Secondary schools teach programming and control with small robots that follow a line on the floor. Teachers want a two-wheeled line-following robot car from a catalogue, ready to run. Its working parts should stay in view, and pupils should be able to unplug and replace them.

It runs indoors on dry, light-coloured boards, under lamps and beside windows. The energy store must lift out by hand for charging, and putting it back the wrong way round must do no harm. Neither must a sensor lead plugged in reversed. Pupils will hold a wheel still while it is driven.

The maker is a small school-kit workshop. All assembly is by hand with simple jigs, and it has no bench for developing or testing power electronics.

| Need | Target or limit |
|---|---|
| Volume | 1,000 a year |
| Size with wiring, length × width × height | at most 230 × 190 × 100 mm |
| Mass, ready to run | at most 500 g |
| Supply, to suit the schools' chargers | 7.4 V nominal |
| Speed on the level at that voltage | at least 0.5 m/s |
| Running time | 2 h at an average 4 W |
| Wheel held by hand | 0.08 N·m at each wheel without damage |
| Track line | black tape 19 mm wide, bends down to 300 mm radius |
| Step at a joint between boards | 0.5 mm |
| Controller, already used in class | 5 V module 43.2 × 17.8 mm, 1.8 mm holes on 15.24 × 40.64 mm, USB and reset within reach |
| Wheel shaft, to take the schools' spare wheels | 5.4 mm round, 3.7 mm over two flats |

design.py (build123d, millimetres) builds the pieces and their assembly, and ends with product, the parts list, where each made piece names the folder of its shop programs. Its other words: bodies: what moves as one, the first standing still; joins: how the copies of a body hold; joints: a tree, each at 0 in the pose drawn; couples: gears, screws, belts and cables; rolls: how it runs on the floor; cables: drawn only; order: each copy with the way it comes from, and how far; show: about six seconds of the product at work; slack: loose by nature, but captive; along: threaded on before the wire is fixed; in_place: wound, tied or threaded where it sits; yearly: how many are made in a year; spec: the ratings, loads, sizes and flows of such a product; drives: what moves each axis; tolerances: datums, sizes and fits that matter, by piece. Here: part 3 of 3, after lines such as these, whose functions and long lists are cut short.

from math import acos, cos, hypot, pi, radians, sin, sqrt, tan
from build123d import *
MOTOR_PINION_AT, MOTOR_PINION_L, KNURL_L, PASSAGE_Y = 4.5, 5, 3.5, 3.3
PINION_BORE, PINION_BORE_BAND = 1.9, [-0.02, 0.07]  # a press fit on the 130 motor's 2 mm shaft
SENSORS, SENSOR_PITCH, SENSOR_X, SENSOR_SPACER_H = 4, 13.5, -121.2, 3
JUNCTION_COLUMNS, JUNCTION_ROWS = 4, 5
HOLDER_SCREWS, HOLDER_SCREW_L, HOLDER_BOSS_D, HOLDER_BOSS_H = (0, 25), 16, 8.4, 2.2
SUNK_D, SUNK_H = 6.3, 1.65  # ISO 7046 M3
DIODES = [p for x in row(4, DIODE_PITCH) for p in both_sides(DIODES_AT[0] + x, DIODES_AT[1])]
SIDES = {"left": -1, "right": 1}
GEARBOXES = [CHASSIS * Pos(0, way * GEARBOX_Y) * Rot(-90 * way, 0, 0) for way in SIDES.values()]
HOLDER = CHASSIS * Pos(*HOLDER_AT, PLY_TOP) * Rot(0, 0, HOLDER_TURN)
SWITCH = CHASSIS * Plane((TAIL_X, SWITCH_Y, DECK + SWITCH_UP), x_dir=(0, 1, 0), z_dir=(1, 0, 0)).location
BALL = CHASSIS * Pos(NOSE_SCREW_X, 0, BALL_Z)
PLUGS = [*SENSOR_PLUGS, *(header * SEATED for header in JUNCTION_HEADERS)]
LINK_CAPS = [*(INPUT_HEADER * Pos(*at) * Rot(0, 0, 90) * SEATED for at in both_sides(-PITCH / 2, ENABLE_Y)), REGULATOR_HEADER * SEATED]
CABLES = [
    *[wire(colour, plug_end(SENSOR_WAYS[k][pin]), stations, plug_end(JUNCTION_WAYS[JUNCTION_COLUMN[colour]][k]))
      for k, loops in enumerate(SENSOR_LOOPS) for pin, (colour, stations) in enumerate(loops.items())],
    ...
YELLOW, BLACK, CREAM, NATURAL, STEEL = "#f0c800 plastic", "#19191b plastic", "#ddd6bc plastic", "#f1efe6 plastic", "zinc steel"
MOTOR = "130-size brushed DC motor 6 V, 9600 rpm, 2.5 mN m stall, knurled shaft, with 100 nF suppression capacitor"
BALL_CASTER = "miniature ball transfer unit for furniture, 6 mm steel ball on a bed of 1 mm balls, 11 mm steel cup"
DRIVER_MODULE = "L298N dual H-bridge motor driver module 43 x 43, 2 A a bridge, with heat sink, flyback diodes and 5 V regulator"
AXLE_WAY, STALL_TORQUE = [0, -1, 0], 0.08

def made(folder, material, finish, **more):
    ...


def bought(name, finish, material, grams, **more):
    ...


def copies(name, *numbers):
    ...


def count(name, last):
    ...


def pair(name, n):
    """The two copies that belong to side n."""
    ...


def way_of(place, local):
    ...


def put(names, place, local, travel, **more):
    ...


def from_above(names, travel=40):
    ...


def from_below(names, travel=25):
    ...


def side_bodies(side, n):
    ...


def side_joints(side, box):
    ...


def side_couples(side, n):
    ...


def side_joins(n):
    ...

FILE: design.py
def gearmotor_steps(n, box):
    """The gears are greased before the case is shut. The wheel is pressed on while the shaft's inner end can stand on the bench."""
    motor = [f"Motor {name}-{n}" for name in ("can", "cap", "rotor", "winding")] + pair("Motor magnet", n) + pair("Motor brush", n)
    return [
        {"group": f"motor {n}", "steps": [{"put": motor}, put(f"Motor pinion-{n}", box, (1, 0, 0), 10)]},
        {"group": f"wheel {n}", "steps": [{"put": [f"Rim-{n}"]}, put(f"Tyre-{n}", box, (0, 0, 1), 30), {"put": [f"Grip tape-{n}"], "in_place": "wound"}]},
        {"group": f"gearmotor {n}", "steps": [
            {"put": [f"Inner case-{n}"]},
            *[put(f"{name}-{n}", box, (0, 0, 1), 40) for name in ("Gear pin", "Idler gear", "Crown gear", "Third gear", "Output shaft", "Outer case")],
            put(pair("Case screw", n), box, (0, 0, 1), 15), put(f"@motor {n}", box, (-1, 0, 0), 25), put(f"Motor strap-{n}", box, (-1, 0, 0), 30),
            {"put": [f"Cable tie-{n}"], "in_place": "tied"}, put(f"Motor block-{n}", box, (0, 0, -1), 15),
            put(pair("Gearbox screw", n), box, (0, 0, 1), 35), put(f"Gearbox nut-{n}", box, (0, 0, -1), 10),
            put(f"@wheel {n}", box, (0, 0, 1), 20)]},
        from_above(f"@gearmotor {n}", 50), from_below(copies("Block screw", n, n + 2))]


def sensor_steps(n):
    lamp = [from_above("Green lamp-1", 15)] if n == 2 else []
    return [{"group": f"sensor {n}", "steps": [{"put": [f"Sensor board-{n}"]}, from_below(f"Reflex sensor-{n}", 10), from_above(f"Sensor header-{n}", 10), *lamp, from_above(f"Light shield-{n}", 20)]},
            from_above(f"@sensor {n}", 30)]


def contact_steps(spring, eyelet, end):
    """The spring is soldered to its eyelet before that meets the plastic."""
    inward = (HOLDER, (0, -end, 0), 10)
    return [{"group": f"contact {spring}", "steps": [{"put": [f"Eyelet-{eyelet}"]}, put(f"Contact spring-{spring}", *inward)]}, put(f"@contact {spring}", *inward)]


CONTACTS = list(enumerate([(bay, end) for end in (-1, 1) for bay in (-1, 1)], 1))
PLUGGED = {**dict(zip(count("Jumper plug", len(PLUGS)), count("Sensor header", SENSORS) + count("Junction header", JUNCTION_ROWS))),
           "Signal plug-1": "Signal header-1", "Input plug-1": "Input header-1", "Digital plug-1": "Controller header-1",
           "Analogue plug-1": "Controller header-2", "Supply plug-1": "Supply header-1"}
DRIVER_PARTS = ["Driver board-1", "Bridge chip-1", "Heat sink-1", "Chip screw-1", *count("Motor terminal", 2), "Supply terminal-1", *count("Capacitor", 2),
                *count("Flyback diode", len(DIODES)), "Regulator-1", "Input header-1", "Regulator header-1", *count("Link cap", len(LINK_CAPS))]
JUNCTION_PARTS = [*count("Junction header", JUNCTION_ROWS), "Signal header-1"]
CONTROLLER_HEADERS = [*count("Controller header", 2), "Supply header-1"]

product = {
    "name": "Two-wheeled line-following hobby robot car",
    "yearly": 1000,
    "pieces": {
        "Plate": made("plate", "acrylic", "#b9803a plastic"),
        "Ball bar": made("ball_bar", "acrylic", "#b9803a plastic"),
        "Motor block": made("motor_block", "aluminium 6061-T6", "aluminium"),
        "Plywood block": made("plywood_block", "plywood", "maple"),
        "Inner case": made("inner_case", "ABS", "#e8d810 plastic"),
        "Outer case": made("outer_case", "ABS", "#e8d810 plastic"),
        "Motor pinion": made("motor_pinion", "PA6", NATURAL),
        "Crown gear": made("crown_gear", "acetal (POM)", NATURAL),
        "Idler gear": made("idler_gear", "PA6", NATURAL),
        "Third gear": made("third_gear", "acetal (POM)", NATURAL),
        "Output shaft": made("output_shaft", "PA6", NATURAL),
        "Motor strap": made("motor_strap", "TPU", "clear", flexible=True),
        "Rim": made("rim", "ABS", YELLOW),
        "Tyre": made("tyre", "rubber NR", "black rubber"),
        "Sensor board": made("sensor_board", "FR4", BLACK),
        "Light shield": made("light_shield", "nickel silver", "nickel"),
        "Junction board": made("junction_board", "FR4", "#a3561f plastic"),
        "Battery holder": made("battery_holder", "PP", BLACK),
        "Series link": made("series_link", "brass C260", "brass"),
        "Solder tag": made("solder_tag", "brass C260", "brass"),
        "Contact spring": made("contact_spring", "spring steel", "nickel"),
        "Switch panel": made("switch_panel", "aluminium 5052-H32", "black anodised"),
        "Motor can": bought(MOTOR, STEEL, "steel", 6),
        "Motor cap": bought(MOTOR, CREAM, "PA6", 0.9),
        "Motor magnet": bought(MOTOR, "#3a3a3e plastic", "ferrite", 2.3),
        "Motor brush": bought(MOTOR, "brass", "phosphor bronze", 0.1),
        "Motor rotor": bought(MOTOR, "steel", "steel", 4),
        "Motor winding": bought(MOTOR, "copper", "copper", 2),
        "Ball cup": bought(BALL_CASTER, STEEL, "steel", 2.8),
        "Nose ball": bought(BALL_CASTER, "chrome", "steel", 0.9),
        "Cable tie": bought("cable tie 2.5 x 100", "#dedacb plastic", "PA6", 0.3),
        "Grip tape": bought("PVC insulating tape 19 mm, wound sticky side out", "#202224 plastic", "PVC", 1, flexible=True),
        "Reflex sensor": bought("TCRT5000 infrared reflex sensor", BLACK, "PC", 0.3),
        # Each header's separate brass pins and their plastic strip are drawn as one solid
        "Sensor header": bought("pin header 1 x 3, 2.54 mm, bent", "#38383a plastic", "brass", 0.2),
        "Junction header": bought("pin header 1 x 3, 2.54 mm", BLACK, "brass", 0.2),
        "Signal header": bought("pin header 1 x 5, 2.54 mm, keyed", BLACK, "brass", 0.3),
        "Controller header": bought("pin header 1 x 13, 2.54 mm, keyed", "brass", "brass", 0.8),
        "Supply header": bought("pin header 2 x 3, 2.54 mm, keyed", BLACK, "brass", 0.3),
        # A nylon housing round crimped brass contacts, drawn as one solid
        **{f"{name} plug": bought(f"jumper wire socket plug 2.54 mm, {ways}, 3 A", "#222326 plastic", "PA6", grams) for name, ways, grams in
           (("Jumper", "3 way", 0.45), ("Input", "4 way", 0.6), ("Signal", "5 way, keyed", 0.7), ("Digital", "6 way, keyed", 0.75),
            ("Analogue", "12 way, keyed", 1.4), ("Supply", "2 x 3 way, keyed", 0.6))},
        "Tab receptacle": bought("insulated flag terminal, receptacle for a 4.8 x 0.8 tab, 10 A", "#222326 plastic", "PA6", 0.5),
        "Green lamp": bought("LED lamp 3 mm green on bent legs", "#35b83a plastic", "epoxy", 0.1),
        # The driver comes ready built and tested, as one module
        "Driver board": bought(DRIVER_MODULE, "#9c1c24 plastic", "FR4", 5.5),
        "Heat sink": bought(DRIVER_MODULE, "black anodised", "aluminium", 10),
        "Bridge chip": bought(DRIVER_MODULE, BLACK, "epoxy", 4.5),
        "Chip screw": bought(DRIVER_MODULE, STEEL, "steel", 0.6),
        "Motor terminal": bought(DRIVER_MODULE, "#1e5fb0 plastic", "PA6", 1.5),
        "Supply terminal": bought(DRIVER_MODULE, "#1e5fb0 plastic", "PA6", 2.2),
        "Capacitor": bought(DRIVER_MODULE, "aluminium", "aluminium", 0.9),
        "Flyback diode": bought(DRIVER_MODULE, BLACK, "epoxy", 0.06),
        "Regulator": bought(DRIVER_MODULE, BLACK, "epoxy", 0.3),
        "Input header": bought(DRIVER_MODULE, BLACK, "brass", 0.5),
        "Regulator header": bought(DRIVER_MODULE, BLACK, "brass", 0.12),
        "Link cap": bought(DRIVER_MODULE, BLACK, "PA6", 0.1),
        "Controller": bought("Arduino Nano controller module 5 V", "#1c4f8c plastic", "FR4", 4.5),
        "Power switch": {"bought": "SWITCH rocker", "finish": BLACK},
        "Cell": bought("protected button-top 18650 lithium-ion cell 3.7 V 2.2 Ah", "#1f9c48 plastic", "steel", 45),
        "Eyelet": bought("brass eyelet rivet 3 x 3", "brass", "brass C260", 0.2, set=True),
        "Fuse block": bought("open fuse block for a 5 x 20 mm fuse, with solder tags and one M3 hole", BLACK, "PA6", 1.5),
        # Its glass tube and two caps are drawn as one solid
        "Fuse": bought("glass fuse 5 x 20 mm, 4 A", "nickel", "brass", 1),
        "Sensor spacer": bought("nylon spacer 3.2 x 6 x 3", BLACK, "PA6", 0.07),
        "Controller spacer": bought("nylon spacer 1.8 x 3.5 x 8", BLACK, "PA6", 0.06),
        "Driver spacer": bought("nylon spacer 3.2 x 6 x 9", NATURAL, "PA6", 0.2),
        "Front tie": bought("soft twist tie 100 mm", "#e6e4de plastic", "PVC", 0.2, flexible=True),
        "Rear tie": bought("soft twist tie 60 mm", "#e6e4de plastic", "PVC", 0.1, flexible=True),
        "Gear pin": {"bought": "ISO2338 2x18"},
        "Case screw": {"bought": "TAPPING 1.7x12"},
        "Holder screw": bought("ISO 7046 countersunk screw M3 x 16", STEEL, "steel", 0.8,
                               threads=[{"male": True, "d": 3, "pitch": 0.5, "from": [0, 0, -SUNK_H], "to": [0, 0, -HOLDER_SCREW_L]}]),

        # Screws that have no lock nut are ordered with a nylon locking patch, which isn't drawn
        **{f"{name} screw": {"bought": f"ISO7045 M3x{length}"} for name, length in
           {"Block": 8, "Sensor": 10, "Panel": 10, "Fuse": 10, "Nose": 14, "Driver": 20, "Gearbox": 30}.items()},
        "Controller screw": {"bought": "ISO4762 M1.6x16"},
        "Controller nut": {"bought": "ISO4032 M1.6"},
        **{f"{name} nut": {"bought": "ISO4032 M3"} for name in ("Nose", "Sensor")},
        **{f"{name} nut": {"bought": "ISO10511 M3"} for name in ("Holder", "Fuse", "Driver", "Gearbox", "Panel")},
    },
    "bodies": {"chassis": ["Plate-1"], **side_bodies("left", 1), **side_bodies("right", 2), "nose ball": ["Nose ball-1"]},
    "joins": [
        *side_joins(1), *side_joins(2),
        ["Ball cup-1", "Ball bar-1", "glue"], ["Junction board-1", "Plywood block-1", "glue"], ["Power switch-1", "Switch panel-1", "snap"],
        *[[f"{name}-{n}", f"Sensor board-{n}", "solder"] for n in range(1, SENSORS + 1) for name in ("Reflex sensor", "Sensor header", "Light shield")],
        ["Green lamp-1", "Sensor board-2", "solder"],
        *[[name, "Junction board-1", "solder"] for name in JUNCTION_PARTS],
        *[[name, "Controller-1", "solder"] for name in CONTROLLER_HEADERS],
        *[[f"Eyelet-{n}", "Battery holder-1", "stake"] for n, _ in CONTACTS],
        *[[f"Eyelet-{n}", f"Solder tag-{n}", "stake"] for n in (1, 2)], *[[f"Eyelet-{n}", "Series link-1", "stake"] for n in (3, 4)],
        *[[name, "Battery holder-1", "snap"] for name in count("Cell", 2)], ["Fuse-1", "Fuse block-1", "snap"],
        ["Contact spring-1", "Eyelet-1", "solder"], ["Contact spring-2", "Eyelet-4", "solder"],
        # Each plug grips its pin by a spring contact and pulls off by hand
        *[[plug, header, "press"] for plug, header in PLUGGED.items()], *[[name, "Power switch-1", "press"] for name in count("Tab receptacle", 2)],
    ],
    "joints": [*side_joints("left", GEARBOXES[0]), *side_joints("right", GEARBOXES[1]),
               {"name": "nose ball", "type": "ball", "on": "chassis", "moves": "nose ball", "at": list(BALL.position), "axis": AXLE_WAY, "slack": True}],
    "couples": [*side_couples("left", 1), *side_couples("right", 2)],
    "drives": [{"joint": f"{side} wheel", "by": [f"Motor can-{n}", f"Motor rotor-{n}"], "rated": 0.025, "peak": STALL_TORQUE, "speed": 1080}
               for n, side in enumerate(SIDES, 1)],
    "rolls": {"along": [-1, 0, 0], "wheels": [["left wheel", "Grip tape-1"], ["right wheel", "Grip tape-2"]]},
    "tolerances": {"Motor pinion": {"features": [{"at": [0, 0, MOTOR_PINION_L / 2], "d": PINION_BORE, "size": PINION_BORE_BAND}]}},
    "cables": CABLES,
    "order": [
        {"put": ["Plate-1"]},
        *gearmotor_steps(1, GEARBOXES[0]), *gearmotor_steps(2, GEARBOXES[1]),
        {"group": "nose support", "steps": [{"put": ["Ball bar-1"]}, from_below(["Ball cup-1", "Nose ball-1"], 10)]},
        from_below("@nose support"), from_below(count("Nose screw", 2)), from_above(count("Nose nut", 2), 15),
        from_above(count("Driver spacer", 4)), from_above(DRIVER_PARTS), from_above(count("Driver screw", 4), 50), from_below(count("Driver nut", 4)),
        from_above(count("Sensor spacer", SENSORS), 10), *[step for n in range(1, SENSORS + 1) for step in sensor_steps(n)],
        from_above(count("Sensor screw", SENSORS), 25), from_below(count("Sensor nut", SENSORS)),
        *[put(f"Jumper plug-{n}", PLUGS[n - 1], (0, 0, 1), 10) for n in range(1, SENSORS + 1)],
        # The leads are soldered to the tags beforehand, and threaded down through the holder's floor
        {"group": "holder", "steps": [
            {"put": ["Battery holder-1"]}, {"put": count("Solder tag", 2), "path": [way_of(HOLDER, (0, 1.5, 0)), way_of(HOLDER, (0, 0, 25))]},
            put("Series link-1", HOLDER, (0, -1, 0), 10), put("Eyelet-2", HOLDER, (0, 1, 0), 10), put("Eyelet-3", HOLDER, (0, -1, 0), 10),
            *contact_steps(1, 1, -1), *contact_steps(2, 4, 1)]},
        from_above("Plywood block-1"), from_above("@holder"), from_above(count("Holder screw", 2)), from_below(count("Holder nut", 2)),
        # The fuse block is soldered to its two leads before it is screwed down
        from_above("Fuse block-1"), from_above("Fuse screw-1"), from_below("Fuse nut-1"),
        {"group": "junction", "steps": [{"put": ["Junction board-1"]}, *[from_above(name, 10) for name in JUNCTION_PARTS]]},
        from_above("@junction"), from_above(count("Controller spacer", 4)),
        {"group": "controller", "steps": [{"put": ["Controller-1"]}, from_above(CONTROLLER_HEADERS, 10)]},
        from_above("@controller"), from_above(count("Controller screw", 4)), from_below(count("Controller nut", 4)),
        from_below("Switch panel-1", 30), from_above(count("Panel screw", 2)), from_below(count("Panel nut", 2)),
        put("Power switch-1", SWITCH, (0, 0, 1), 25), put(count("Tab receptacle", 2), SWITCH, (0, 0, -1), 8),
        *[from_above(name, 25) for name in list(PLUGGED)[SENSORS:]],
        {"put": ["Front tie-1", "Rear tie-1"], "in_place": "tied"},
        from_above("Fuse-1", 30), *[from_above(name, 30) for name in count("Cell", 2)],
    ],
    "show": [{"light": True, "seconds": 0.5}, {"move": {"roll": 260}, "seconds": 2.5}, {"move": {"roll": -60}, "seconds": 2.2}, {"move": {"roll": 0}, "seconds": 0.8}],
    "spec": {"grams": 410, "size": [208, 164, None], "volts": 7.4, "watts": 4, "run_hours": 2,
             "loads": [{"joint": f"{side} wheel", "newton_metres": STALL_TORQUE} for side in SIDES]},
}
